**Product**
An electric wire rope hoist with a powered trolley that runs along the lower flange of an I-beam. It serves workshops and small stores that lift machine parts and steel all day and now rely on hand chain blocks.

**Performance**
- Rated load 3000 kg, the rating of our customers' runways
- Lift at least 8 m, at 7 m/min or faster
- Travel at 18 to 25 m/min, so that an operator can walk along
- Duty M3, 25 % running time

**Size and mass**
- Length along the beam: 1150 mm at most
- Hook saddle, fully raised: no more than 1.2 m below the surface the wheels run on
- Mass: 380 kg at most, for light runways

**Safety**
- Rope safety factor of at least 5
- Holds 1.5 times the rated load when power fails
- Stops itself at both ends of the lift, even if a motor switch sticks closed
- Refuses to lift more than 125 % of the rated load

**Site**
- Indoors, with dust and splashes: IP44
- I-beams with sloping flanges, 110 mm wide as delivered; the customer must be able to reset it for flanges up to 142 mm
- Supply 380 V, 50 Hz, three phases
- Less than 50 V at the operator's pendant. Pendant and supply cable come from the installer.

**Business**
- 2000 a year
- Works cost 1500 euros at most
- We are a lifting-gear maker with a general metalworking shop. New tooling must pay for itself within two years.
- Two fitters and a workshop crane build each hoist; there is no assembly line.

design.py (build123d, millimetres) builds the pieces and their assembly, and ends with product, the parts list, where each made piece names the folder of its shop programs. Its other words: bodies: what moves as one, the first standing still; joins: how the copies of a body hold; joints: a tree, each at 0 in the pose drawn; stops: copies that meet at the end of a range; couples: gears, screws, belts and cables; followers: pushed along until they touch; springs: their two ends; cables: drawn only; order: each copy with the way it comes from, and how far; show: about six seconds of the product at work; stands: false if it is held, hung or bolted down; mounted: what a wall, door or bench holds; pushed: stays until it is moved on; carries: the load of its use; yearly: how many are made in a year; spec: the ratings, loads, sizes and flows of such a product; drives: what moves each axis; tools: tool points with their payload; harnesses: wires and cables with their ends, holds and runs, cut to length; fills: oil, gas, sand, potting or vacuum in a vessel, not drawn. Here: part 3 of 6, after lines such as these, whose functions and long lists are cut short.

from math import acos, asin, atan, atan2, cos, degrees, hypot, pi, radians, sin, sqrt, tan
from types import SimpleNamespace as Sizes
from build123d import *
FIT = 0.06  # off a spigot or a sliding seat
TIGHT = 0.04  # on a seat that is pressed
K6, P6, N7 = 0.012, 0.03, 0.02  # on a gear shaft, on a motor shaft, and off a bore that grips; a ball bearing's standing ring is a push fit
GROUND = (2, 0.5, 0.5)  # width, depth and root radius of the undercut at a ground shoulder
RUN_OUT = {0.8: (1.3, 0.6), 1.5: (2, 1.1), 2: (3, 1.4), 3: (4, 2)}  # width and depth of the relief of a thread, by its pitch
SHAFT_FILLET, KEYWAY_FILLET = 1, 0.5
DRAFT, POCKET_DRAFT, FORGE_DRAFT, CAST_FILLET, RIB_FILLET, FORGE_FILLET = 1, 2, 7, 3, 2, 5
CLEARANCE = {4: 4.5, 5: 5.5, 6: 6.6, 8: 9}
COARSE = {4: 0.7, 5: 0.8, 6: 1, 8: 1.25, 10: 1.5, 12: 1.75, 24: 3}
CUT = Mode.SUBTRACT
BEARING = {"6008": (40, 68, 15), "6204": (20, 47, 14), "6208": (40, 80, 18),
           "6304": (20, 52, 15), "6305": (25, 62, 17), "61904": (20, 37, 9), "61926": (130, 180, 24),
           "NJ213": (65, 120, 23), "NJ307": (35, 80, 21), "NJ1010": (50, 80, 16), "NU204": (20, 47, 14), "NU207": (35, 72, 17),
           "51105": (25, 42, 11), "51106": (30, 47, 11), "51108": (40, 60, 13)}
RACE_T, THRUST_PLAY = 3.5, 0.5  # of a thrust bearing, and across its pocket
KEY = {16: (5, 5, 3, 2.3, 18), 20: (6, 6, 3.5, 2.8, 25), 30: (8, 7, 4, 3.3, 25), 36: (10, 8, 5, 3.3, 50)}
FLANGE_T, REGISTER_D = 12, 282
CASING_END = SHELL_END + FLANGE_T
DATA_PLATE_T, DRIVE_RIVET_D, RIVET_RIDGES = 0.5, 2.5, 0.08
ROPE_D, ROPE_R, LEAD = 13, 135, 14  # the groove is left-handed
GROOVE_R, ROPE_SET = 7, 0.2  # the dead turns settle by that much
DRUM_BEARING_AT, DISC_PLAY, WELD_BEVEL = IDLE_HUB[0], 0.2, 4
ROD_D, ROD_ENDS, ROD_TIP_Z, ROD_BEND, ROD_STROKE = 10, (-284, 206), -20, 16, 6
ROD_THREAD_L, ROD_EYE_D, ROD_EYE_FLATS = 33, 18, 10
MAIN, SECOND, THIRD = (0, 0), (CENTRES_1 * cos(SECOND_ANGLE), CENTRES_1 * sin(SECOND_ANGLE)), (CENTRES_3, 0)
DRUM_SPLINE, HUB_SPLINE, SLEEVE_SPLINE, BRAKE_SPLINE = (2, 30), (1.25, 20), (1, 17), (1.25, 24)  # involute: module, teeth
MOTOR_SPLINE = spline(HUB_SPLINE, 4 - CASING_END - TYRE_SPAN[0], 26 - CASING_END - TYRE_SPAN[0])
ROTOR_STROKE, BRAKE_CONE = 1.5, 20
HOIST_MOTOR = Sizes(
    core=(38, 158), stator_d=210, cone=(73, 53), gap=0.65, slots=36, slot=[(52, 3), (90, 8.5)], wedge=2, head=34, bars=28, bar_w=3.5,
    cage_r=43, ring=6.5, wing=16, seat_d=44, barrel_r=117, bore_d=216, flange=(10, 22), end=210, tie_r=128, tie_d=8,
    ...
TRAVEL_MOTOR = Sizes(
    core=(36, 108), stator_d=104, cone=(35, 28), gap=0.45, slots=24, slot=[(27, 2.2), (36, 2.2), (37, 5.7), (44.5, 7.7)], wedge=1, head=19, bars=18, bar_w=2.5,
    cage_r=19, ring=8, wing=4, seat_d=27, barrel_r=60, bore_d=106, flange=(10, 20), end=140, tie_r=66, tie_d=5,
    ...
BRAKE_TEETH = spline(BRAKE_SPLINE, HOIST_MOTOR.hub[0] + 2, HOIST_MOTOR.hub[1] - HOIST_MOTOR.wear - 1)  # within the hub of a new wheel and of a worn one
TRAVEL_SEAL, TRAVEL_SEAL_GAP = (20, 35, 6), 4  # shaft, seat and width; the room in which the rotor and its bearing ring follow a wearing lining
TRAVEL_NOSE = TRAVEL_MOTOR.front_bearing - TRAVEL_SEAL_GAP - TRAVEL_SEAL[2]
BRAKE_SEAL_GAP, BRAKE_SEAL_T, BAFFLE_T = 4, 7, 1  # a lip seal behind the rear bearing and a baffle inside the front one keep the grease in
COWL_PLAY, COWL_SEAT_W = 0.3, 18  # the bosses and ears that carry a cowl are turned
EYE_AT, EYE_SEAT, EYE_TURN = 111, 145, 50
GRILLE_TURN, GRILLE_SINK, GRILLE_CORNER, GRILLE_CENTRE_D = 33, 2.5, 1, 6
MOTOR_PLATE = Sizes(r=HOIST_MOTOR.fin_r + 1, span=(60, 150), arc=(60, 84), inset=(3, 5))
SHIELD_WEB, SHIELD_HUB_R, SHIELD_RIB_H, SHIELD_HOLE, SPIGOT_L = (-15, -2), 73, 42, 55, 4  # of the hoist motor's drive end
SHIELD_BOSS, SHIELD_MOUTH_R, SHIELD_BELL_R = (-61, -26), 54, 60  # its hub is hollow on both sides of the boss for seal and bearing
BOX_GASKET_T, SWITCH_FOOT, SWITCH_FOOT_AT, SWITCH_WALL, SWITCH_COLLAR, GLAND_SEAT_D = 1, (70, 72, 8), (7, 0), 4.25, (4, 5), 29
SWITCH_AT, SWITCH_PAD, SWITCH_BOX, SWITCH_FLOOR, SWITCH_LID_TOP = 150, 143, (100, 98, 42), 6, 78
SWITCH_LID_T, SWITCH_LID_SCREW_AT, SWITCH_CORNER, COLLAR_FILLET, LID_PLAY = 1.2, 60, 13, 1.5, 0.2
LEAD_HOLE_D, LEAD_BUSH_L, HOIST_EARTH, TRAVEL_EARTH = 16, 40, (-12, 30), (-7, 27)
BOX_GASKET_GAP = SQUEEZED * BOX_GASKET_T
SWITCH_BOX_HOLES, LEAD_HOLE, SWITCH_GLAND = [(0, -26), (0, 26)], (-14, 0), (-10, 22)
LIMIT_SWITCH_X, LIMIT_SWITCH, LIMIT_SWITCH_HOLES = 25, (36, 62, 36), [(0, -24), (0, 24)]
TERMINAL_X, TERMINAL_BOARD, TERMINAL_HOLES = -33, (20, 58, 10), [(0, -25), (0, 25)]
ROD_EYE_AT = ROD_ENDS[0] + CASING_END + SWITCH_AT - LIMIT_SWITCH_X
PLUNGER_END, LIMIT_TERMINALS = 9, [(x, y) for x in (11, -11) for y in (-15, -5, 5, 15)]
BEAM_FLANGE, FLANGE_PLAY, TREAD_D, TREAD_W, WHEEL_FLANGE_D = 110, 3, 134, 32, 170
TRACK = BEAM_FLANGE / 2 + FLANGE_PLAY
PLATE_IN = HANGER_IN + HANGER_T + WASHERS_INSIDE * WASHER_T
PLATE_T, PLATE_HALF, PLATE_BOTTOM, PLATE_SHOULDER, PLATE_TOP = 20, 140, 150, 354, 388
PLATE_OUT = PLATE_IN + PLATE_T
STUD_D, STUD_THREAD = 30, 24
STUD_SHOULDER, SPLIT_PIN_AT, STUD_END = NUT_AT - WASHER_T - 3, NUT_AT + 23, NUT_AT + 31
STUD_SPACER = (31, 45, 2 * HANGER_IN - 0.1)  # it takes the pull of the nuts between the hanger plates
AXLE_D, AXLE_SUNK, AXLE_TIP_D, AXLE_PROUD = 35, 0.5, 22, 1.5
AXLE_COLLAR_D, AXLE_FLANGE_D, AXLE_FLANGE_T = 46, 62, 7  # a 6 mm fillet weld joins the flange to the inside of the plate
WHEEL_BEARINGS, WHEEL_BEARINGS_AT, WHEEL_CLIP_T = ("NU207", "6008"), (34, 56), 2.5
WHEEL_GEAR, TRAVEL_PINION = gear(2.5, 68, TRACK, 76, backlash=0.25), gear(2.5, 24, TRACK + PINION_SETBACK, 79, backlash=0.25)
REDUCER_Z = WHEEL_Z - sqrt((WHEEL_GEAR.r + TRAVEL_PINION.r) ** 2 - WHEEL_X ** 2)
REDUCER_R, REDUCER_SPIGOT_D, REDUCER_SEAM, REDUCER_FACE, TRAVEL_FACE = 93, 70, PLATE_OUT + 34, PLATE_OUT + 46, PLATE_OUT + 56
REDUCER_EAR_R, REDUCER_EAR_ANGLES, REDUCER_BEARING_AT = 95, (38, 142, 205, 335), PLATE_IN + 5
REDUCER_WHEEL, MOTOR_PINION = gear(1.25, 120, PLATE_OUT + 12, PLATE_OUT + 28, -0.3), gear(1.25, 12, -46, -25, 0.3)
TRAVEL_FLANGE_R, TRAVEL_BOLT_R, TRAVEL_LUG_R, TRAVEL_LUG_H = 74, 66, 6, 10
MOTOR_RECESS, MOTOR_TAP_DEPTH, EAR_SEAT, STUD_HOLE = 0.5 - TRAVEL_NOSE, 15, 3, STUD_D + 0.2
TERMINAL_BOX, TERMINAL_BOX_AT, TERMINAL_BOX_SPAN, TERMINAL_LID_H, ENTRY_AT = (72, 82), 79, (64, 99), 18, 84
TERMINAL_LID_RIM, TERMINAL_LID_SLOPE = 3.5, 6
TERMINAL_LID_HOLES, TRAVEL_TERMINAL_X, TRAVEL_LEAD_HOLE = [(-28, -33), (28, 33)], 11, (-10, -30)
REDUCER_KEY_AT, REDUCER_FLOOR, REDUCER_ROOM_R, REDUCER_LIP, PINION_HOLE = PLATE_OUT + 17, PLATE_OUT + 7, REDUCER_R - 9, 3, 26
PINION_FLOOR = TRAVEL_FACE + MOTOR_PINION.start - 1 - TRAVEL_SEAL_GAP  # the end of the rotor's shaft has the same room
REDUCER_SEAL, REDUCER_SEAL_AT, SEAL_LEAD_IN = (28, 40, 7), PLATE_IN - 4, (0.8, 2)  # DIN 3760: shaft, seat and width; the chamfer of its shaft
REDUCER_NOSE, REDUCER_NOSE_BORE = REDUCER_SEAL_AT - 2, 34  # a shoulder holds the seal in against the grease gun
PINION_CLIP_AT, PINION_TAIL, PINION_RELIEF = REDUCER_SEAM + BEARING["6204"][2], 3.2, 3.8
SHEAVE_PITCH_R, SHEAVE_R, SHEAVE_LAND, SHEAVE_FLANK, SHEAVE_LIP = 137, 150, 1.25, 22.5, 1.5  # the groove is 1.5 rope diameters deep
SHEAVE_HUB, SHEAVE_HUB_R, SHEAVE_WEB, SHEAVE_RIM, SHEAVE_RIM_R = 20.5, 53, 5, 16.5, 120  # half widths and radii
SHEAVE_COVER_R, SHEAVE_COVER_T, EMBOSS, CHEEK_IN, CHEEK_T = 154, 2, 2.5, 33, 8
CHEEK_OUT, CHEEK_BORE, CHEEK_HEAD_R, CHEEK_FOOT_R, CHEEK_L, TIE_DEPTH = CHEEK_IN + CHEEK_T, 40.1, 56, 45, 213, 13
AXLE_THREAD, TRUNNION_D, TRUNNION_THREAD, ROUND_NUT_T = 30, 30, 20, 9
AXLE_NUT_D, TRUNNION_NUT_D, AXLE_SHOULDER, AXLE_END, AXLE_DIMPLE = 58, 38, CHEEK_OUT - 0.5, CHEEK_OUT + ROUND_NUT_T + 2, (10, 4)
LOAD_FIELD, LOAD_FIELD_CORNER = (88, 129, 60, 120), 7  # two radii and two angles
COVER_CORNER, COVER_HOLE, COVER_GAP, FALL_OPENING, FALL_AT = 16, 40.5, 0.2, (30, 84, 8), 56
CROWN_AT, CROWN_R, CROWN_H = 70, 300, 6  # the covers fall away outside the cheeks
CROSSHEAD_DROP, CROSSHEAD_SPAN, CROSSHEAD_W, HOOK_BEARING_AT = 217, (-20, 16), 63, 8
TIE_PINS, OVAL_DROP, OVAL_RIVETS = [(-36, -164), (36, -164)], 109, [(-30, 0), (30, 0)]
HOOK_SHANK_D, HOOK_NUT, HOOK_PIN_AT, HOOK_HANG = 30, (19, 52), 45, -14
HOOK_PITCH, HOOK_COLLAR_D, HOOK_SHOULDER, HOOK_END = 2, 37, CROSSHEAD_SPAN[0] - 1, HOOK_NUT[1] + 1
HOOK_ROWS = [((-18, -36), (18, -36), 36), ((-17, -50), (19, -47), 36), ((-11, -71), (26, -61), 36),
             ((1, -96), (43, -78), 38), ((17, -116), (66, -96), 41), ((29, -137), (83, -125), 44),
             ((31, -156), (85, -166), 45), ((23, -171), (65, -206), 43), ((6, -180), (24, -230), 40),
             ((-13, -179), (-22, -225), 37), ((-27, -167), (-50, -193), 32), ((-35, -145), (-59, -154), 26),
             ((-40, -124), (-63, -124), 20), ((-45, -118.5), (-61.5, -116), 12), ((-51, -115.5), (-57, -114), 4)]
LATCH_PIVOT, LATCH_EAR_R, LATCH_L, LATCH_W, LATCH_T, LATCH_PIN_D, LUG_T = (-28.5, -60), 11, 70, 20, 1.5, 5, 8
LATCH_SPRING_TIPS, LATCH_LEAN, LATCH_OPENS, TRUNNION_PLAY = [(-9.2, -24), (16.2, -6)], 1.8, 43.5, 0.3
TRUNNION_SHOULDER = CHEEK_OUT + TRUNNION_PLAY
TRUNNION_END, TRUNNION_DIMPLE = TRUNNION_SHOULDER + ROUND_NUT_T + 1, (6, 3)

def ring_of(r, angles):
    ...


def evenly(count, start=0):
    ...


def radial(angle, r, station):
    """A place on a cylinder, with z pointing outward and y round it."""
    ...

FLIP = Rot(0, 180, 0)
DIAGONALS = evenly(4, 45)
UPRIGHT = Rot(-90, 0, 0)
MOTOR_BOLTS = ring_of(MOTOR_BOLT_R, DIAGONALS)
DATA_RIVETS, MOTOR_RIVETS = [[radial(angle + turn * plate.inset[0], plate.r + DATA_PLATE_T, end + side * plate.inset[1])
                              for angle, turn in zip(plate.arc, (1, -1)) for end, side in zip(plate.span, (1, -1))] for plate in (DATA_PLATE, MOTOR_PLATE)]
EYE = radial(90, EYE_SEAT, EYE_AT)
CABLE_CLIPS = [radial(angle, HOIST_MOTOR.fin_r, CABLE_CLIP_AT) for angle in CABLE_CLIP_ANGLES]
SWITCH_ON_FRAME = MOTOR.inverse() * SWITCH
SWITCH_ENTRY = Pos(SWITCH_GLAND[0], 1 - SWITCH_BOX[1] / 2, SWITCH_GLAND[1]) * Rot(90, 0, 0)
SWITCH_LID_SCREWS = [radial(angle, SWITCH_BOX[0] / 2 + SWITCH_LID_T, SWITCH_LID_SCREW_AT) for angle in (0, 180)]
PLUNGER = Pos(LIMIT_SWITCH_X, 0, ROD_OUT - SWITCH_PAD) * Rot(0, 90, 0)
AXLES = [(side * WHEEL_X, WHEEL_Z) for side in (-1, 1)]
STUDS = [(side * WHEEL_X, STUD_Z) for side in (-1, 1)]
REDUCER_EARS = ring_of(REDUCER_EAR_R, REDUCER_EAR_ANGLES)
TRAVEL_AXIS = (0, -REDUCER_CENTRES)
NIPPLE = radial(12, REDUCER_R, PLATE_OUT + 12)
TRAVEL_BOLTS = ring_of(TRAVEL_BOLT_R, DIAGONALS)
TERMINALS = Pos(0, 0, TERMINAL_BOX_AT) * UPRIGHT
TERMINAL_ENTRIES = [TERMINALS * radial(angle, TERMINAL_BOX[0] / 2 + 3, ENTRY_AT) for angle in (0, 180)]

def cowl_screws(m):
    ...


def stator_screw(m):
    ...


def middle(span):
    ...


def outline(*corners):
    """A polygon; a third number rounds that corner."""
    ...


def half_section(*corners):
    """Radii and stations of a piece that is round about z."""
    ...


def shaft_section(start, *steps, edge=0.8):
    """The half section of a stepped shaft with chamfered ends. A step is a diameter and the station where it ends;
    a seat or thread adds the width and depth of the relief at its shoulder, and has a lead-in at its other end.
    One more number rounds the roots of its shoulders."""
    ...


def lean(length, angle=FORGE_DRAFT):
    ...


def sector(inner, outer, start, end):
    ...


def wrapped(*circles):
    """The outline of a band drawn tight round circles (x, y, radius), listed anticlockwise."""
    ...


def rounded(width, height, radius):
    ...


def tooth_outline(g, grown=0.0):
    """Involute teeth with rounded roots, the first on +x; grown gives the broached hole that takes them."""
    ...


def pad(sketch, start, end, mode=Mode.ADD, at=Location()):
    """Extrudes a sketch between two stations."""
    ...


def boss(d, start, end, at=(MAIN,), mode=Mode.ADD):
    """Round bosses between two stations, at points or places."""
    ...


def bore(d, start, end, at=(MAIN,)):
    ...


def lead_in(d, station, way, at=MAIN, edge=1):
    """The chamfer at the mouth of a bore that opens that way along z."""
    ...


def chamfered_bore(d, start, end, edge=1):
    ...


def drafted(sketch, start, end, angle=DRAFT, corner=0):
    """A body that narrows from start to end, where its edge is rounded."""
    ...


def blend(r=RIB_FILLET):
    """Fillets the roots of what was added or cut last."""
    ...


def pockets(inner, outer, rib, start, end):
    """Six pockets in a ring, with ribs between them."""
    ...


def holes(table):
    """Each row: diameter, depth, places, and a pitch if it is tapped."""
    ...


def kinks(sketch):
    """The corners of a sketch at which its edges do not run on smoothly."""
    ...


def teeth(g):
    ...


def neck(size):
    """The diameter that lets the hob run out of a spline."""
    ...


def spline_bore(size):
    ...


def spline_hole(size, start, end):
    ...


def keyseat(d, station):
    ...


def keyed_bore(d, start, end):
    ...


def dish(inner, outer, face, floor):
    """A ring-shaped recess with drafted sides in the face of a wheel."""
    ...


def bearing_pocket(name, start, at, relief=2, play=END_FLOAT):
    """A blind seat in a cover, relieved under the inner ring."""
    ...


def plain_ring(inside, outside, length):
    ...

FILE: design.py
def rotor_shaft_steps(m):
    """From the front bearing's shoulder to the adjusting thread; the step under the spring ends the stroke."""
    bore_d = BEARING[m.roller][0]
    return [(bore_d + 5, m.core[0] - 6, SHAFT_FILLET), (m.seat_d + 5, m.core[0]), (m.seat_d + TIGHT, m.core[1], *GROUND),
            (m.seat_d - 0.5, m.thrust_at - ROTOR_STROKE), (BEARING[m.thrust][0] - 0.2, m.rear_bearing),
            (bore_d + P6, brake_hub(m)[1], *GROUND), (m.key - FIT if m.key else neck(m.spline), m.hub[1] - m.wear, SHAFT_FILLET),
            (m.thread[0], m.hub[1] + m.nut_t + 4, *RUN_OUT[m.thread[1]])]


def brake_key_at(m):
    """Its straight flanks begin under the hub of a new wheel, and the nut of a worn one stays clear of its end."""
    width, *_, length = KEY[m.key]
    return m.hub[0] + (length - width) / 2


def motor_shaft_section(m, g, *nose):
    bore_d, _, width = BEARING[m.roller]
    return shaft_section(g.start - 1, (*nose, SHAFT_FILLET), (bore_d + P6, m.front_bearing + width, *GROUND), *rotor_shaft_steps(m), edge=0.4)


def hoist_shaft_section():
    return motor_shaft_section(HOIST_MOTOR, MOTOR_SPLINE, neck(HUB_SPLINE), MOTOR_SPLINE.end + 18)


def travel_shaft_section():
    return motor_shaft_section(TRAVEL_MOTOR, MOTOR_PINION, 12.4, TRAVEL_NOSE - 2 * ROTOR_STROKE)


def make_hoist_shaft():
    """It is splined for the coupling and for the brake wheel."""
    with BuildPart() as part:
        revolve(hoist_shaft_section(), Axis.Z)
        teeth(MOTOR_SPLINE)
        teeth(BRAKE_TEETH)
    return part.part


def make_travel_shaft():
    with BuildPart() as part:
        revolve(travel_shaft_section(), Axis.Z)
        teeth(MOTOR_PINION)
        keyseat(TRAVEL_MOTOR.key, brake_key_at(TRAVEL_MOTOR))
    return part.part


def brake_radius(m, station):
    return m.brake_r + (station - m.brake[0]) * tan(radians(BRAKE_CONE))


def brake_wheel_faces(m):
    """The nose of a new wheel, and the face of its fan disc."""
    return [station + m.wear for station in m.brake]


def brake_seal_at(m):
    return m.rear_bearing + BEARING[m.roller][2] + BRAKE_SEAL_GAP


def roller_seat(m, start, end, baffle=0):
    """A seat that opens toward the fan, with its DIN 472 groove."""
    _, outside, width = BEARING[m.roller]
    bore(outside, start, end)
    bore(m.clip_d, start + width + baffle, start + width + baffle + m.clip_t + 0.15)


def cowl_seat(m):
    """Its radius and two stations."""
    return m.cowl_r - m.cowl_t - COWL_PLAY, m.cowl_screw[1] - COWL_SEAT_W / 2, m.cowl_screw[1] + COWL_SEAT_W / 2


def turn_cowl_seat(m):
    r, start, end = cowl_seat(m)
    revolve(half_section((r, start), (r + 5, start), (r + 5, end), (r, end)), Axis.Z, mode=CUT)


def brake_ears(m):
    with BuildSketch(mode=Mode.PRIVATE) as sketch, Locations(*[Rot(0, 0, angle) for angle in m.ear_angles]):
        add(outline((m.rim_r - 3, -m.ear_w / 2), (m.ear_tip - 0.2, -m.ear_w / 2, 3), (m.ear_tip - 0.2, m.ear_w / 2, 3), (m.rim_r - 3, m.ear_w / 2)))
    return sketch.sketch


def brake_hub(m):
    """Its radius, the station of its end, and that of the web's outer face."""
    return BEARING[m.roller][1] / 2 + 7, brake_seal_at(m) + BRAKE_SEAL_T + 1, m.end + m.ear_t - 3


def brake_shield_pockets(m):
    """The small shield has no room for them."""
    hub, _, web = brake_hub(m)
    return [pockets(hub + 5, m.brake_r - 5, m.rib_t, m.brake[0], web)] if m.rib_t else []


def brake_shield_holes(m):
    ears, d = at(Location(), m.end + m.ear_t, ring_of(m.ear_r, m.ear_angles)), m.cowl_screw[0]
    return [(CLEARANCE[m.tie_d], m.ear_t + 0.5, ears), *[(d, 9, cowl_screws(m), COARSE[d])] * (m.cowl_screw[1] > m.end)]


def make_brake_shield(m):
    (hub, hub_end, web), (shaft, thrust_d, thrust_t), spigot, floor = brake_hub(m), BEARING[m.thrust], (m.bore_d - FIT) / 2, m.brake[0] - 3
    with BuildPart() as part:
        revolve(half_section((0, m.thrust_at), (hub - 2, m.thrust_at), (hub, m.end + 1, RIB_FILLET), (spigot - 6, m.end + 1, RIB_FILLET),
                             (spigot - 5, m.end - SPIGOT_L), (spigot - 1, m.end - SPIGOT_L), (spigot, m.end - SPIGOT_L + 1),
                             (spigot, m.end), (m.barrel_r, m.end), (m.barrel_r, m.end + 3), (m.rim_r, web, CAST_FILLET),
                             (m.rim_r - lean(m.brake[1] - web, DRAFT), m.brake[1]),
                             (brake_radius(m, m.brake[1]), m.brake[1]), (m.brake_r, m.brake[0]), (m.brake_r - 2.2, m.brake[0]), (m.brake_r - 2.3, floor, RIB_FILLET),
                             (hub + 0.5, floor, RIB_FILLET), (hub, hub_end, 1.5), (0, hub_end)), Axis.Z)
        add(drafted(brake_ears(m), m.end, m.end + m.ear_t))
        blend()
        for pocket in brake_shield_pockets(m):
            add(pocket, mode=CUT)
        bore(thrust_d + THRUST_PLAY, m.thrust_at, m.thrust_at + thrust_t)  # the turning race closes the grease room with a narrow gap
        bore(shaft + 8, m.thrust_at, hub_end)
        roller_seat(m, m.rear_bearing, hub_end)
        lead_in(BEARING[m.roller][1], hub_end, 1)
        if m.cowl_screw[1] > m.end:
            turn_cowl_seat(m)
        holes(brake_shield_holes(m))
    return part.part


def make_brake_lining(m):
    start, end = brake_wheel_faces(m)[0], m.brake[1] - 1
    small, large = brake_radius(m, start), brake_radius(m, end)
    with BuildPart() as part:
        revolve(half_section((small - m.lining, start), (small, start), (large, end), (large - m.lining, end)), Axis.Z)
    return part.part


def fan_blades(m):
    back = brake_wheel_faces(m)[1] + m.web
    blade = drafted(wrapped(*[(r, 0, m.fin_t / 2 + 0.3) for r in (m.fan_r / 2 + 2, m.fan_r - 5.5)]), back - 1, m.fan_end, POCKET_DRAFT, 1)
    return [Rot(0, 0, angle) * blade for angle in evenly(12, 15)]


def brake_wheel_holes(m):
    return [(m.lock_d, 3 * m.lock_d, at(Location(), m.hub[1], ring_of(m.lock_r, DIAGONALS)), COARSE[m.lock_d])]


def make_brake_wheel(m):
    """Brake cone and fan in one."""
    start, web = brake_wheel_faces(m)
    small, large, back = brake_radius(m, start) - m.lining, brake_radius(m, web) - m.lining, web + m.web
    with BuildPart() as part:
        revolve(half_section((0, m.hub[0]), (m.hub_d / 2, m.hub[0]), (m.hub_d / 2 + 1, web, CAST_FILLET), (small - m.web - 1, web, CAST_FILLET), (small - m.web, start),
                             (small, start), (large, web), (m.fan_r, web), (m.fan_r, back), (m.hub_d / 2 + 1, back, 2), (m.hub_d / 2, m.hub[1]),
                             (0, m.hub[1])), Axis.Z)
        add(fan_blades(m))
        blend()
        if m.key:
            keyed_bore(m.key, *m.hub)
        else:
            spline_hole(m.spline, *m.hub)
            for station, way in zip(m.hub, (-1, 1)):
                lead_in(spline_bore(m.spline) - 1, station, way, edge=1.5)
        holes(brake_wheel_holes(m))
    return part.part


def make_brake_spring(m):
    return plain_ring(m.spring[0] - 2 * m.spring[1], m.spring[0], m.thrust_at - m.core[1])


def make_grease_baffle(m):
    return plain_ring(m.baffle_d, BEARING[m.roller][1] - 0.3, BAFFLE_T)


def make_adjusting_nut(m):
    with BuildPart() as part:
        revolve(shaft_section(0, (m.hub_d, m.nut_t)), Axis.Z)
        bore(m.thread[0], 0, m.nut_t)
        bore(CLEARANCE[m.lock_d], 0, m.nut_t, ring_of(m.lock_r, DIAGONALS))
    return part.part


def cowl_form(m, inset, start):
    """The cup with the sunk field of its grille, so far under the outer face."""
    r, end, rim = m.cowl_r - inset, m.cowl[1] - inset, m.cowl_r - m.cowl_corner - 2 + lean(inset, 22.5)
    with BuildPart(mode=Mode.PRIVATE) as part:
        revolve(half_section((0, start), (r, start), (r, end, m.cowl_corner - inset), (rim, end, 4 - inset),
                             (rim - GRILLE_SINK, end - GRILLE_SINK, 2.5 + inset), (0, end - GRILLE_SINK)), Axis.Z)
    return part.part


def cowl_grille(m):
    """Square holes on a diagonal grid, round a closed field with a hole in its middle."""
    hole, pitch, reach = m.grille
    rows = range(-int(reach / pitch), int(reach / pitch) + 1)
    with BuildSketch(mode=Mode.PRIVATE) as sketch:
        with Locations(*[Rot(0, 0, GRILLE_TURN) * Pos(i * pitch, j * pitch) for i in rows for j in rows if hypot(i, j) * pitch <= reach and max(abs(i), abs(j)) > 1]):
            RectangleRounded(hole, hole, GRILLE_CORNER)
        Circle(GRILLE_CENTRE_D / 2)
    return sketch.sketch


def make_cowl(m):
    with BuildPart() as part:
        add(cowl_form(m, 0, m.cowl[0]))
        add(cowl_form(m, m.cowl_t, m.cowl[0]), mode=CUT)
        bore(CLEARANCE[m.cowl_screw[0]], -2 * m.cowl_t, 1, cowl_screws(m))
        pad(cowl_grille(m), m.cowl[1] - GRILLE_SINK - 2 * m.cowl_t, m.cowl[1], CUT)
    return part.part


def motor_barrel(m):
    """The barrel with its flange, and the lugs that take the brake shield."""
    revolve(half_section((0, m.flange[0]), (m.flange_r, m.flange[0]), (m.flange_r, m.flange[1], 2), (m.barrel_r, m.flange[1], m.root),
                         (m.barrel_r, m.end), (0, m.end)), Axis.Z)
    lug = drafted(wrapped((m.barrel_r - 6, 0, m.ear_w / 2 + 1), (m.ear_r, 0, m.ear_w / 2)), m.end, m.end - 3.5 * m.tie_d, DRAFT, CAST_FILLET)
    add([Rot(0, 0, angle) * lug for angle in m.ear_angles])
    blend()


def fins(m, angles, *corners):
    """Fins with this side view; they thin toward a rounded crest."""
    root, half = m.barrel_r - 2, m.fin_t / 2
    with BuildPart(mode=Mode.PRIVATE) as fin:
        extrude(half_section((root, corners[0][1]), *corners, (root, corners[-1][1])), m.fin_t, both=True)
        pad(wrapped((root - 3, 0, half + 1), (m.fin_r - half - 0.1, 0, half)), 0, m.end, Mode.INTERSECT)
    add([Rot(0, 0, angle) * fin.part for angle in angles])
    blend()


def motor_frame(m, body, table):
    with BuildPart() as part:
        add(body)
        bore(m.stator_d, *m.stator_seat)
        bore(m.bore_d, m.flange[0], m.stator_seat[0])
        bore(m.bore_d, m.stator_seat[1], m.end)
        if m.cowl_screw[1] < m.end:
            turn_cowl_seat(m)
        holes(table)
    return part.part


def frame_holes(m, bolt_hole, bolts, lug=0):
    flange, pitch = m.flange[1] - m.flange[0], COARSE[m.tie_d]
    return [(bolt_hole, flange + lug + 0.5, [Pos(*bolt, m.flange[0]) * FLIP for bolt in bolts]),
            (m.tie_d, flange + 4 * pitch, [Pos(*tie, m.flange[0]) * FLIP for tie in ring_of(m.tie_r, evenly(4))], pitch),
            (m.tie_d, 2.5 * m.tie_d, [Pos(*ear, m.end) for ear in ring_of(m.ear_r, m.ear_angles)], pitch),
            (6, m.barrel_r - m.stator_d / 2 + 4, [stator_screw(m)], 1)]


def hoist_frame_body():
    m = HOIST_MOTOR
    tail, short_tail = [[(m.fin_r, end - 20, 12), (m.barrel_r + 6, end)] for end in (m.cowl[0] + 4, m.cowl[0] - 5)]
    with BuildPart(mode=Mode.PRIVATE) as part:
        motor_barrel(m)
        for d, places in ((22, [EYE]), (14, cowl_screws(m)), (14, CABLE_CLIPS)):
            boss(d, m.barrel_r - EYE_SEAT - 2, 0, places)
            blend()
        fins(m, DIAGONALS, (m.barrel_r + 3, 84), (m.fin_r, 94, 6), *short_tail)  # cut short for a spanner on the flange bolts
        fins(m, [angle for angle in evenly(m.fins, 180 / m.fins) if angle not in DIAGONALS], (m.fin_r, m.flange[1] - 1), *tail)
        pad(rounded(*SWITCH_FOOT), -36, -BOX_GASKET_GAP, at=SWITCH_ON_FRAME * Pos(*SWITCH_FOOT_AT))
        blend()
        boss(10, m.barrel_r - MOTOR_PLATE.r - 2, -DATA_PLATE_T - 0.1, MOTOR_RIVETS)
        blend()
    return part.part


def hoist_frame_holes():
    m = HOIST_MOTOR
    return [*frame_holes(m, 13.5, MOTOR_BOLTS), (8, 18, [EYE], 1.25), (5, 12, CABLE_CLIPS, 0.8), (m.cowl_screw[0], 16, cowl_screws(m), 1),
            (DRIVE_RIVET_D, 7, MOTOR_RIVETS),
            (6, 15, [SWITCH_ON_FRAME * Pos(*hole) for hole in SWITCH_BOX_HOLES], 1), (LEAD_HOLE_D, 40, [SWITCH_ON_FRAME * Pos(*LEAD_HOLE)])]


def make_hoist_frame():
    return motor_frame(HOIST_MOTOR, hoist_frame_body(), hoist_frame_holes())


def tie_holes(m):
    bore(CLEARANCE[m.tie_d], -5, m.flange[0], ring_of(m.tie_r, evenly(4)))
    bore(tie_head(m), -5, tie_seat(m), ring_of(m.tie_r, evenly(4)))


def tie_head(m):
    return m.tie_d * 1.5 + 2.5


def tie_seat(m):
    return m.flange[0] - m.tie_d + 1

def shield_spigot(m):
    """From the flange's face over the spigot that enters the frame."""
    r, face = (m.bore_d - FIT) / 2, m.flange[0]
    return [(r, face), (r, face + SPIGOT_L - 1), (r - 1, face + SPIGOT_L), (r - 5, face + SPIGOT_L)]


def hoist_shield_pockets():
    return pockets(SHIELD_HUB_R - 1, HOIST_MOTOR.tie_r, HOIST_MOTOR.rib_t, SHIELD_WEB[0] - SHIELD_RIB_H - 2, SHIELD_WEB[0])


def make_hoist_shield():
    """The motor's drive end; its hub carries the drum."""
    m, seat, (outer, inner) = HOIST_MOTOR, -CASING_END - DRUM_BEARING_AT, SHIELD_WEB
    (hub_d, _, width), (front, back) = BEARING["61926"], SHIELD_BOSS
    register, nose, mouth, bell = (REGISTER_D - FIT) / 2, seat - width, SHIELD_MOUTH_R, SHIELD_BELL_R
    with BuildPart() as part:
        revolve(half_section((0, front), (mouth - 1, front, 5), (mouth, nose), (hub_d / 2 - 2, nose), (hub_d / 2, nose + 2), (hub_d / 2, seat),
                             (SHIELD_HUB_R - 3, seat), (SHIELD_HUB_R - 2, outer - SHIELD_RIB_H),
                             (110, outer - 4), (114, -5, CAST_FILLET), (register - 1, -5), (register, -4), (register, 0), (m.flange_r, 0),
                             (m.flange_r, m.flange[0]), *shield_spigot(m), (m.bore_d / 2 - 6, inner, 5), (bell + 1, inner, CAST_FILLET), (bell, back, 5),
                             (0, back)), Axis.Z)
        add(hoist_shield_pockets(), mode=CUT)
        bore(SHIELD_HOLE, nose, 0)
        roller_seat(m, m.front_bearing, 0, BAFFLE_T)
        bore(13.5, -1, m.flange[0], MOTOR_BOLTS)
        tie_holes(m)
    return part.part


def terminal_room(inset):
    """Two corners stay solid for the screws of the lid."""
    x, y, cut = TERMINAL_BOX[0] / 2 - inset, (TERMINAL_BOX[1] - 1) / 2 - inset, sum(TERMINAL_LID_HOLES[1]) - 8
    half = [(x, -y, 3), (x, cut - x, 3), (cut - y, y, 3)]
    return outline(*half, *[(-u, -v, r) for u, v, r in half])


def terminal_rim():
    return rounded(TERMINAL_BOX[0], TERMINAL_BOX[1] - 1, 7)


def travel_frame_body():
    m, rim = TRAVEL_MOTOR, TERMINAL_BOX_SPAN[1] - BOX_GASKET_GAP
    nose, short = [(m.barrel_r + 3, m.flange[1] + 8), (m.fin_r, m.flange[1] + 13, 5)], [m.ear_angles[2] + way * 180 / m.fins for way in (-1, 1)]
    lug = drafted(wrapped((m.barrel_r - 4, 0, TRAVEL_LUG_R + 0.5), (TRAVEL_BOLT_R, 0, TRAVEL_LUG_R)), middle(m.flange), m.flange[1] + TRAVEL_LUG_H, DRAFT, 0.5)
    with BuildPart(mode=Mode.PRIVATE) as part:
        motor_barrel(m)
        add([Rot(0, 0, angle) * lug for angle in DIAGONALS])  # under the heads of the flange screws
        blend(0.9 * m.root)
        pad(terminal_rim(), 40, rim, at=TERMINALS)
        blend(CAST_FILLET)
        boss(23, -6, 0, TERMINAL_ENTRIES)
        blend()
        fins(m, [angle for angle in evenly(m.fins, 180 / m.fins) if not 45 < angle < 135 and angle not in short], *nose, (m.fin_r, m.end - 3))
        fins(m, short, *nose, (m.fin_r, m.end - 24))  # these end before the lower lug
        add(TERMINALS * drafted(terminal_room(4.5), rim, TERMINAL_BOX_SPAN[0], DRAFT, RIB_FILLET), mode=CUT)
    return part.part


def travel_frame_holes():
    floor, rim = TERMINAL_BOX_SPAN
    return [*frame_holes(TRAVEL_MOTOR, 6.6, TRAVEL_BOLTS, TRAVEL_LUG_H), (16, 14, TERMINAL_ENTRIES, 1.5), (12, 20, at(TERMINALS, floor, [TRAVEL_LEAD_HOLE])),
            (4, 11, at(TERMINALS, rim, TERMINAL_LID_HOLES), 0.7), (4, 9, at(TERMINALS * Pos(TRAVEL_TERMINAL_X, 0), floor, TERMINAL_HOLES), 0.7),
            (4, 9, at(TERMINALS, floor, [TRAVEL_EARTH]), 0.7)]


def make_travel_frame():
    return motor_frame(TRAVEL_MOTOR, travel_frame_body(), travel_frame_holes())


def make_travel_shield():
    m = TRAVEL_MOTOR
    register, face = (REDUCER_SPIGOT_D - FIT) / 2, m.flange[0]
    with BuildPart() as part:
        revolve(half_section((0, TRAVEL_NOSE), (register - 1, TRAVEL_NOSE), (register, TRAVEL_NOSE + 1), (register, 0), (TRAVEL_FLANGE_R, 0), (TRAVEL_FLANGE_R, face),
                             *shield_spigot(m), (m.bore_d / 2 - 6, face - 1, 2), (31, face - 1, CAST_FILLET), (30, face + 11), (0, face + 11)), Axis.Z)
        bore(TRAVEL_SEAL[1], TRAVEL_NOSE, face)
        roller_seat(m, m.front_bearing, face + 11, BAFFLE_T)
        bore(6.6, 0, face, TRAVEL_BOLTS)
        tie_holes(m)
    return part.part


def make_terminal_gasket():
    with BuildPart() as part:
        pad(terminal_rim(), -BOX_GASKET_T, 0)
        pad(terminal_room(4.5), -BOX_GASKET_T, 0, CUT)
        bore(4.5, -BOX_GASKET_T, 0, TERMINAL_LID_HOLES)
    return part.part


def terminal_lid_room():
    return drafted(terminal_room(2), 0, TERMINAL_LID_H - 4, TERMINAL_LID_SLOPE, 1)


def terminal_lid_body():
    width, length = TERMINAL_BOX
    with BuildPart(mode=Mode.PRIVATE) as part:
        add(drafted(rounded(width + 6, length + 6, 8), 0, TERMINAL_LID_H, TERMINAL_LID_SLOPE, CAST_FILLET))
        add(drafted(rounded(width + 13, length + 13, 11), 0, TERMINAL_LID_RIM, TERMINAL_LID_SLOPE, 1.5))
        blend()
        add(terminal_lid_room(), mode=CUT)
    return part.part


def make_terminal_lid():
    with BuildPart() as part:
        add(terminal_lid_body())
        bore(4.5, 0, TERMINAL_LID_H, TERMINAL_LID_HOLES)
    return part.part


def switch_outline(grown):
    return rounded(SWITCH_BOX[0] + 2 * grown, SWITCH_BOX[1] + 2 * grown, SWITCH_CORNER + grown)


def switch_box_room():
    return drafted(switch_outline(-SWITCH_WALL), SWITCH_LID_SCREW_AT + 6, SWITCH_FLOOR, DRAFT, 1.5)


def switch_box_body():
    """It is drafted both ways from the collar under the rim of the lid."""
    depth, (out, height) = SWITCH_BOX[2], SWITCH_COLLAR
    with BuildPart(mode=Mode.PRIVATE) as part:
        add(drafted(switch_outline(lean(depth - height, POCKET_DRAFT)), depth - height, 0, POCKET_DRAFT, 2))
        add(drafted(switch_outline(out), depth - height, depth, POCKET_DRAFT, 2))
        add(drafted(switch_outline(-LID_PLAY / 2), depth, SWITCH_LID_SCREW_AT + 6))
        fillet([edge for face in part.faces().filter_by(Plane.XY) for wire in face.inner_wires() for edge in wire.edges()], COLLAR_FILLET)
        add(switch_box_room(), mode=CUT)
    return part.part


def switch_box_holes():
    units = [(LIMIT_SWITCH_X + x, y) for x, y in LIMIT_SWITCH_HOLES] + [(TERMINAL_X + x, y) for x, y in TERMINAL_HOLES] + [HOIST_EARTH]
    floor = Location()
    return [(6.6, 7, at(floor, SWITCH_FLOOR, SWITCH_BOX_HOLES)), (LEAD_HOLE_D, 7, at(floor, SWITCH_FLOOR, [LEAD_HOLE])), (4, 9, at(floor, SWITCH_FLOOR, units), 0.7),
            (20, 12, [SWITCH_ENTRY], 1.5), (8.5, 9, at(PLUNGER, SWITCH_BOX[0] / 2 + 1 - LIMIT_SWITCH_X)), (4, 9, SWITCH_LID_SCREWS, 0.7)]


def make_switch_box():
    with BuildPart() as part:
        add(switch_box_body())
        bore(GLAND_SEAT_D, 0, 6, [SWITCH_ENTRY])
        holes(switch_box_holes())
    return part.part


def make_switch_gasket():
    with BuildPart() as part:
        pad(rounded(*SWITCH_FOOT), -BOX_GASKET_T, 0, at=Pos(*SWITCH_FOOT_AT))
        bore(6.6, -BOX_GASKET_T, 0, SWITCH_BOX_HOLES)
        bore(LEAD_HOLE_D, -BOX_GASKET_T, 0, [LEAD_HOLE])
    return part.part


def switch_lid_form(inset, start):
    with BuildPart(mode=Mode.PRIVATE) as part:
        pad(switch_outline(SWITCH_LID_T - inset), start, SWITCH_LID_TOP - inset)
        fillet(part.edges().group_by(Axis.Z)[-1], 9 - inset)
    return part.part


def make_switch_lid():
    with BuildPart() as part:
        add(switch_lid_form(0, SWITCH_BOX[2] + COLLAR_FILLET))
        add(switch_lid_form(SWITCH_LID_T, SWITCH_BOX[2]), mode=CUT)
        bore(4.5, -3, 1, SWITCH_LID_SCREWS)
    return part.part


def make_switch_plate():
    with BuildPart() as part:
        extrude(rounded(46, 23, 2), DATA_PLATE_T)
    return part.part


def make_rod_eye():
    """It screws into the switch's plunger; two nuts clamp its flats on the bent end of the limit rod."""
    r, eye = ROD_EYE_D / 2, Pos(0, 0, ROD_EYE_AT) * UPRIGHT
    with BuildPart() as part:
        revolve(shaft_section(PLUNGER_END - 8, (5, PLUNGER_END, *RUN_OUT[0.8]), (8, ROD_EYE_AT - 30), (12, ROD_EYE_AT - 22), (8, ROD_EYE_AT - r),
                              (ROD_EYE_D, ROD_EYE_AT + r), edge=0.5), Axis.Z)
        bore(2 * ROD_EYE_D, ROD_EYE_FLATS / 2, ROD_EYE_D, [eye, eye * FLIP])
        bore(ROD_D + 0.5, -r, r, [eye])
    return part.part


# ================================================================ Trolley
def side_plate(driven):
    with BuildPart() as part:
        with BuildSketch() as plan:
            with BuildLine():
                Polyline((-PLATE_HALF, PLATE_SHOULDER), (-PLATE_HALF, PLATE_BOTTOM), (PLATE_HALF, PLATE_BOTTOM), (PLATE_HALF, PLATE_SHOULDER))
                ThreePointArc((PLATE_HALF, PLATE_SHOULDER), (0, PLATE_TOP), (-PLATE_HALF, PLATE_SHOULDER))
            make_face()
            fillet(plan.vertices(), 32)
        extrude(amount=PLATE_T)
        bore(AXLE_D, 0, PLATE_T, AXLES)
        bore(STUD_HOLE, 0, PLATE_T, STUDS)
        if driven:
            bore(REDUCER_SPIGOT_D, 0, PLATE_T, [(0, REDUCER_Z)])
            bore(8, 0, PLATE_T, [(x, REDUCER_Z + z) for x, z in REDUCER_EARS])
    return part.part


def make_drive_plate():
    return side_plate(True)


def make_idler_plate():
    return side_plate(False)


def wheel_axle_section(stock=0):
    """It grows with the bending moment, from the DIN 471 groove to the flange; all its shoulders are rounded."""
    (small, _, _), (large, _, width) = [BEARING[size] for size in WHEEL_BEARINGS]
    inner, outer = WHEEL_BEARINGS_AT
    r, end, tip = AXLE_TIP_D / 2, PLATE_OUT - AXLE_SUNK, PLATE_OUT + AXLE_PROUD
    return shaft_section(inner - 5, (small + stock, inner - 1.6), (small - 2, inner), (small + stock, outer + SHAFT_FILLET, SHAFT_FILLET),
                         (large + stock, outer + width, SHAFT_FILLET), (AXLE_COLLAR_D, PLATE_IN - AXLE_FLANGE_T, 3), (AXLE_FLANGE_D, PLATE_IN),
                         (AXLE_D + TIGHT, end)) + half_section((0, end), (r, end), (r, tip - 1), (r - 1, tip), (0, tip))


def make_wheel_axle():
    with BuildPart() as part:
        revolve(wheel_axle_section(), Axis.Z)
    return part.part


def trolley_wheel_section(toothed):
    """A coned tread for the sloping flange of an I-beam; the gear's rim, or a plain flange, guides it."""
    nose, back, r, hub, flange = TRACK - TREAD_W, WHEEL_GEAR.end, TREAD_D / 2, 43, WHEEL_FLANGE_D / 2
    rim = [(80, TRACK), (80, back), (75, back), (73, back - 9, 3), (hub + 1, back - 9, 3)] if toothed else \
        [(flange, TRACK + 2, 3), (flange, TRACK + 12, 3), (hub + 1, TRACK + 12, 3)]
    return half_section((0, nose), (hub, nose), (hub + 2, nose + 10, 3), (54, nose + 10, 3), (56, nose), (r - 2.5, nose, 4), (r + 2.5, TRACK), *rim, (hub, back + 3, 2), (0, back + 3))


def trolley_wheel(toothed):
    (_, roller, roller_w), (_, seat, width) = [BEARING[size] for size in WHEEL_BEARINGS]
    inner, outer = WHEEL_BEARINGS_AT
    with BuildPart() as part:
        revolve(trolley_wheel_section(toothed), Axis.Z)
        bore(AXLE_COLLAR_D + 2, outer, PLATE_IN)
        bore(seat - 8, outer, outer + width + 2)
        bore(seat - N7, inner, outer + width)
        bore(roller - N7, TRACK - TREAD_W, inner + roller_w)
        bore(seat + 3, outer - WHEEL_CLIP_T - 0.15, outer)  # DIN 472 groove
        if toothed:
            pad(tooth_outline(WHEEL_GEAR).make_holes([Wire.make_circle(78)]), WHEEL_GEAR.start, WHEEL_GEAR.end)
    return part.part


def make_drive_wheel():
    return trolley_wheel(True)


def make_idler_wheel():
    return trolley_wheel(False)


def trolley_stud_section():
    return shaft_section(-STUD_END, (STUD_THREAD, -STUD_SHOULDER, *RUN_OUT[3], SHAFT_FILLET), (STUD_D, STUD_SHOULDER),
                         (STUD_THREAD, STUD_END, *RUN_OUT[3], SHAFT_FILLET), edge=2)


def make_trolley_stud():
    with BuildPart() as part:
        revolve(trolley_stud_section(), Axis.Z)
        bore(5, -15, 15, [Pos(0, 0, side * SPLIT_PIN_AT) * UPRIGHT for side in (-1, 1)])
    return part.part


def make_stud_spacer():
    return plain_ring(*STUD_SPACER)


def reducer_outline():
    with BuildSketch(mode=Mode.PRIVATE) as sketch:
        Circle(REDUCER_R)
        with Locations(TRAVEL_AXIS):
            Circle(30)
        with Locations(*REDUCER_EARS):
            Circle(10)
        fillet(kinks(sketch), CAST_FILLET)
    return sketch.sketch


def reducer_room(stock=0):
    """The room for wheel and pinion; only its mouth is bored, for the cover's lip."""
    with BuildPart(mode=Mode.PRIVATE) as part:
        for centre, r, floor in ((MAIN, REDUCER_ROOM_R - 4, REDUCER_FLOOR), (TRAVEL_AXIS, 20, PINION_FLOOR)):
            top = REDUCER_SEAM + stock
            section = half_section((0, floor), (r, floor, CAST_FILLET), (r + lean(top - floor, POCKET_DRAFT), top), (0, top))
            revolve(Pos(*centre) * section, Axis((*centre, 0), (0, 0, 1)))
    return part.part


def make_reducer_case():
    _, seat, _ = BEARING["6204"]
    with BuildPart() as part:
        add(drafted(reducer_outline(), PLATE_OUT, REDUCER_SEAM))
        boss(REDUCER_SPIGOT_D - FIT, REDUCER_NOSE, PLATE_OUT)
        add(reducer_room(), mode=CUT)
        bore(2 * REDUCER_ROOM_R, REDUCER_SEAM - REDUCER_LIP - 1, REDUCER_SEAM)
        bore(seat, REDUCER_BEARING_AT, REDUCER_SEAM)
        lead_in(seat, REDUCER_FLOOR, 1)
        bore(REDUCER_SEAL[1], REDUCER_SEAL_AT, REDUCER_SEAM)
        lead_in(REDUCER_SEAL[1], REDUCER_BEARING_AT, 1, edge=0.6)
        bore(REDUCER_NOSE_BORE, REDUCER_NOSE, REDUCER_SEAM)
        bore(9, PLATE_OUT, REDUCER_SEAM, REDUCER_EARS)
        bore(6, -16, 1, [NIPPLE])
    return part.part


def reducer_cover_body(stock=0):
    seam = REDUCER_SEAM
    with BuildPart(mode=Mode.PRIVATE) as part:
        revolve(half_section((0, seam), (REDUCER_R, seam), (REDUCER_R - 0.4, REDUCER_FACE, 5), (50, REDUCER_FACE, 4), (47, TRAVEL_FACE - 0.5, 4),
                             (0, TRAVEL_FACE - 0.5)), Axis.Z)
        for centres, r, top in ((REDUCER_EARS, 10, REDUCER_FACE - 1), ([TRAVEL_AXIS], TRAVEL_FLANGE_R + 0.5, TRAVEL_FACE + stock)):
            with Locations(*[(*centre, middle((seam, top))) for centre in centres]):
                Cone(r, r - 0.6, top - seam)
        blend()
    return part.part


def make_reducer_cover():
    lip, edge = REDUCER_ROOM_R - FIT / 2, REDUCER_SEAM - REDUCER_LIP
    with BuildPart() as part:
        add(reducer_cover_body())
        revolve(half_section((lip - 6, REDUCER_SEAM), (lip - 5, edge), (lip, edge), (lip, REDUCER_SEAM)), Axis.Z)
        bearing_pocket("6204", REDUCER_SEAM, MAIN, PINION_RELIEF)
        bore(REDUCER_SPIGOT_D, TRAVEL_FACE - MOTOR_RECESS, TRAVEL_FACE, [TRAVEL_AXIS])
        bore(PINION_HOLE, REDUCER_SEAM - REDUCER_LIP, TRAVEL_FACE, [TRAVEL_AXIS])
        bore(9, REDUCER_SEAM, REDUCER_FACE, REDUCER_EARS)
        bore(15, REDUCER_FACE - EAR_SEAT, REDUCER_FACE, REDUCER_EARS)
        bore(6, -MOTOR_TAP_DEPTH, 0, at(Pos(*TRAVEL_AXIS), TRAVEL_FACE, TRAVEL_BOLTS))
    return part.part


def travel_pinion_section():
    """The seal runs on a ground neck with a lead-in for its lip; a DIN 471 groove ends the seat of bearings and wheel."""
    r, end, (depth, length) = REDUCER_SEAL[0] / 2, REDUCER_BEARING_AT, SEAL_LEAD_IN
    section = shaft_section(TRAVEL_PINION.start + 1, (32, TRAVEL_PINION.end), (2 * r, end, *GROUND), (20 + K6, PINION_CLIP_AT, *GROUND),
                            (19, PINION_CLIP_AT + 1.3), (19.9, PINION_CLIP_AT + PINION_TAIL), edge=0.3)
    return section - half_section((r - depth, end), (r + depth, end - 2 * length), (r + depth, end))


def make_travel_pinion():
    with BuildPart() as part:
        revolve(travel_pinion_section(), Axis.Z)
        teeth(TRAVEL_PINION)
        keyseat(20, REDUCER_KEY_AT)
    return part.part


def make_reducer_wheel():
    start = REDUCER_BEARING_AT + BEARING["6204"][2]
    with BuildPart() as part:
        teeth(REDUCER_WHEEL)
        revolve(shaft_section(start, (28, start + 2), (38, REDUCER_SEAM - 2), (28, REDUCER_SEAM), edge=0.3), Axis.Z)
        dish(21, 67, REDUCER_WHEEL.end, REDUCER_WHEEL.end - 8)
        keyed_bore(20, start, REDUCER_SEAM)
    return part.part


# ================================================================ Hook block
def sheave_side(way, stock=0):
    """From the end of the hub over the web to the side of the rim."""
    hub, rim = SHEAVE_HUB + stock, SHEAVE_RIM + stock
    return [(SHEAVE_HUB_R - lean(hub - SHEAVE_WEB), way * hub), (SHEAVE_HUB_R, way * SHEAVE_WEB, 5), (SHEAVE_RIM_R, way * SHEAVE_WEB, 5),
            (SHEAVE_RIM_R + lean(rim - SHEAVE_WEB, 35), way * rim)]


def make_sheave():
    seat = BEARING["6208"][1] - N7
    apex = SHEAVE_PITCH_R - ROPE_D / 2 + GROOVE_R - GROOVE_R / sin(radians(SHEAVE_FLANK))
    mouth = lean(SHEAVE_R - apex, SHEAVE_FLANK)
    with BuildPart() as part:
        revolve(half_section((0, -SHEAVE_HUB), *sheave_side(-1), (SHEAVE_R, -SHEAVE_RIM, SHEAVE_LIP), (SHEAVE_R, -mouth, SHEAVE_LIP), (apex, 0, GROOVE_R),
                             (SHEAVE_R, mouth, SHEAVE_LIP), (SHEAVE_R, SHEAVE_RIM, SHEAVE_LIP), *sheave_side(1)[::-1], (0, SHEAVE_HUB)), Axis.Z)
        chamfered_bore(seat, -SHEAVE_HUB, SHEAVE_HUB)
        bore(83.5, -2.65 / 2, 2.65 / 2)  # DIN 472 groove
    return part.part


def make_sheave_axle():
    with BuildPart() as part:
        revolve(shaft_section(-AXLE_END, (AXLE_THREAD, -AXLE_SHOULDER, *RUN_OUT[1.5]), (40, AXLE_SHOULDER, *GROUND), (AXLE_THREAD, AXLE_END, *RUN_OUT[1.5]), edge=1.2), Axis.Z)
        bore(AXLE_DIMPLE[0], AXLE_END - AXLE_DIMPLE[1], AXLE_END, [Location(), FLIP])
    return part.part


def make_sheave_spacer():
    return plain_ring(40.2, 50, CHEEK_IN - SHEAVE_COVER_T - SHEAVE_LAND - BEARING["6208"][2])


def round_nut_holes(d):
    """One for the locking screw and two for a pin spanner"""
    return [radial(angle, d / 2, ROUND_NUT_T / 2) for angle in (180, 90, 270)]


def round_nut(thread, d):
    lock, *spanner = round_nut_holes(d)
    with BuildPart() as part:
        revolve(half_section((0, 0), (d / 2, 0), (d / 2, ROUND_NUT_T, 2), (0, ROUND_NUT_T)), Axis.Z)
        bore(thread, 0, ROUND_NUT_T)
        bore(4, -d / 2, 1, [lock])
        bore(4, -4, 1, spanner)
    return part.part


def make_axle_nut():
    return round_nut(AXLE_THREAD, AXLE_NUT_D)


def make_trunnion_nut():
    return round_nut(TRUNNION_THREAD, TRUNNION_NUT_D)


def load_field(inset):
    """Where the rated load is marked."""
    with BuildSketch(mode=Mode.PRIVATE) as sketch:
        add(sector(*LOAD_FIELD))
        fillet(sketch.vertices(), LOAD_FIELD_CORNER)
        if inset:
            offset(amount=-inset)
    return sketch.sketch


def sheave_cover_form(inset, start=COVER_GAP):
    """The crowned dish with its embossed field, so far under the outer face."""
    r, face, edge = SHEAVE_COVER_R - inset, CHEEK_IN - inset, 0.4 * inset + CROWN_H / 2
    section = half_section((0, start), (r, start), (r, face - CROWN_H, COVER_CORNER - inset), (CROWN_AT, face, CROWN_R), (0, face))
    with BuildPart(mode=Mode.PRIVATE) as part:
        add(drafted(load_field(edge - CROWN_H), face - CROWN_H, face + EMBOSS, 45))
        revolve(Pos(0, 0, EMBOSS) * section, Axis.Z, mode=Mode.INTERSECT)
        revolve(section, Axis.Z)
    return part.part


def make_sheave_cover():
    with BuildPart() as part:
        add(sheave_cover_form(0))
        add(sheave_cover_form(SHEAVE_COVER_T), mode=CUT)
        bore(COVER_HOLE, 0, CHEEK_IN)
        pad(rounded(*FALL_OPENING), -SHEAVE_COVER_R, SHEAVE_COVER_R, CUT, Pos(0, FALL_AT, 0) * Rot(0, 90, 0))  # for the two falls
    return part.part


def make_cheek():
    with BuildPart() as part:
        extrude(wrapped((0, 0, CHEEK_HEAD_R), (0, -CHEEK_L, CHEEK_FOOT_R)), CHEEK_T)
        bore(CHEEK_BORE, 0, CHEEK_T)
        bore(TRUNNION_D, 0, CHEEK_T, [(0, -CROSSHEAD_DROP)])
        bore(6.6, 0, CHEEK_T, TIE_PINS)
        bore(DRIVE_RIVET_D, 0, CHEEK_T, [(x, y - OVAL_DROP) for x, y in OVAL_RIVETS])
    return part.part


def make_tie_pin():
    with BuildPart() as part:
        revolve(shaft_section(-CHEEK_IN, (12, CHEEK_IN), edge=0.5), Axis.Z)
        bore(6, CHEEK_IN - TIE_DEPTH, CHEEK_IN, [Location(), FLIP])
    return part.part


def make_oval_plate():
    with BuildPart() as part:
        with BuildSketch():
            Ellipse(35, 20)
        extrude(amount=DATA_PLATE_T)
        bore(DRIVE_RIVET_D + 0.3, 0, DATA_PLATE_T, OVAL_RIVETS)
    return part.part


def crosshead_outline():
    """Its sides lean in from the parting line at the trunnions' height."""
    low, high = [(CROSSHEAD_W / 2 - lean(y), y, 4) for y in CROSSHEAD_SPAN]
    return outline(low, (CROSSHEAD_W / 2, 0), high, (-high[0], *high[1:]), (-CROSSHEAD_W / 2, 0), (-low[0], *low[1:]))


def trunnion_section():
    return shaft_section(-TRUNNION_END, (TRUNNION_THREAD, -TRUNNION_SHOULDER, *RUN_OUT[1.5]), (TRUNNION_D - 0.1, TRUNNION_SHOULDER),
                         (TRUNNION_THREAD, TRUNNION_END, *RUN_OUT[1.5]), edge=1.2)


def make_crosshead():
    with BuildPart() as part:
        revolve(trunnion_section(), Axis.Z)
        extrude(crosshead_outline(), CHEEK_IN - TRUNNION_PLAY, both=True)
        bore(TRUNNION_DIMPLE[0], TRUNNION_END - TRUNNION_DIMPLE[1], TRUNNION_END, [Location(), FLIP])
        bore(HOOK_SHANK_D + 0.3, *CROSSHEAD_SPAN, [UPRIGHT])
        bore(BEARING["51106"][1] + THRUST_PLAY, HOOK_BEARING_AT, CROSSHEAD_SPAN[1], [UPRIGHT])
    return part.part


def hook_body():
    """All that stays as forged: the bow, the collar and the lug of the latch."""
    with BuildPart(mode=Mode.PRIVATE) as part:
        for inner, outer, thickness in HOOK_ROWS:
            across = Vector(*outer) - Vector(*inner)
            egg = 1 - thickness / across.length  # fuller at the inner edge, where the stress is highest
            with BuildSketch(Plane(Vector(*inner) + across / 2, across, across.cross(Vector(0, 0, 1)))):
                with BuildLine():
                    for side in (1, -1):
                        Spline(*[(x * across.length / 2, side * y * (1 - egg * x) * thickness / 2) for x, y in ring_of(1, range(0, 181, 30))],
                               tangents=[(-0.1, side), (-0.1, -side)], tangent_scalars=(1, 1))
                make_face()
        loft()
        root, r = HOOK_ROWS[0][0][1], HOOK_COLLAR_D / 2
        revolve(outline((0, root - 5), (r - 3, root - 5), (r, root - 2), (r, HOOK_SHOULDER), (0, HOOK_SHOULDER)), Axis.Y)
        lug = wrapped((*LATCH_PIVOT, LATCH_EAR_R - 3), (0, LATCH_PIVOT[1] + 2, 12))
        split(bisect_by=Plane.XY)
        add(drafted(lug, 0, LUG_T / 2, FORGE_DRAFT, 1.5))
        blend()
        mirror(about=Plane.XY)
    return part.part


def hook_shank_section():
    """The seat of the thrust bearing, a relief, and the thread."""
    r, (width, depth), at = HOOK_SHANK_D / 2, RUN_OUT[HOOK_PITCH], HOOK_NUT[0]
    return half_section((0, HOOK_SHOULDER), (r, HOOK_SHOULDER), (r, at), (r - depth, at + depth), (r - depth, at + depth + width), (r, at + 2 * depth + width),
                        (r, HOOK_END - 1.5), (r - 1.5, HOOK_END), (0, HOOK_END))


def make_hook():
    with BuildPart() as part:
        add(hook_body())
        revolve(UPRIGHT * hook_shank_section(), Axis.Y)
        bore(LATCH_PIN_D, -LUG_T, LUG_T, [LATCH_PIVOT])
        bore(6, -20, 20, [(0, HOOK_PIN_AT)])
    return part.part


def make_hook_nut():
    with BuildPart() as part:
        revolve(shaft_section(HOOK_NUT[0], (46, HOOK_NUT[1])), Axis.Z)
        bore(HOOK_SHANK_D, *HOOK_NUT)
        bore(6, -25, 25, [Pos(0, 0, HOOK_PIN_AT) * UPRIGHT])
    return part.part


def latch_side():
    back = -LATCH_EAR_R
    with BuildSketch(mode=Mode.PRIVATE) as sketch:
        Polygon((back - 1, 6), (back - 1, -LATCH_L), (back + 5, -LATCH_L), (back + 8, -7), (0, 6), align=None)
        with Locations((1, 0)):
            Circle(LATCH_EAR_R - 1.5)
    return sketch.sketch
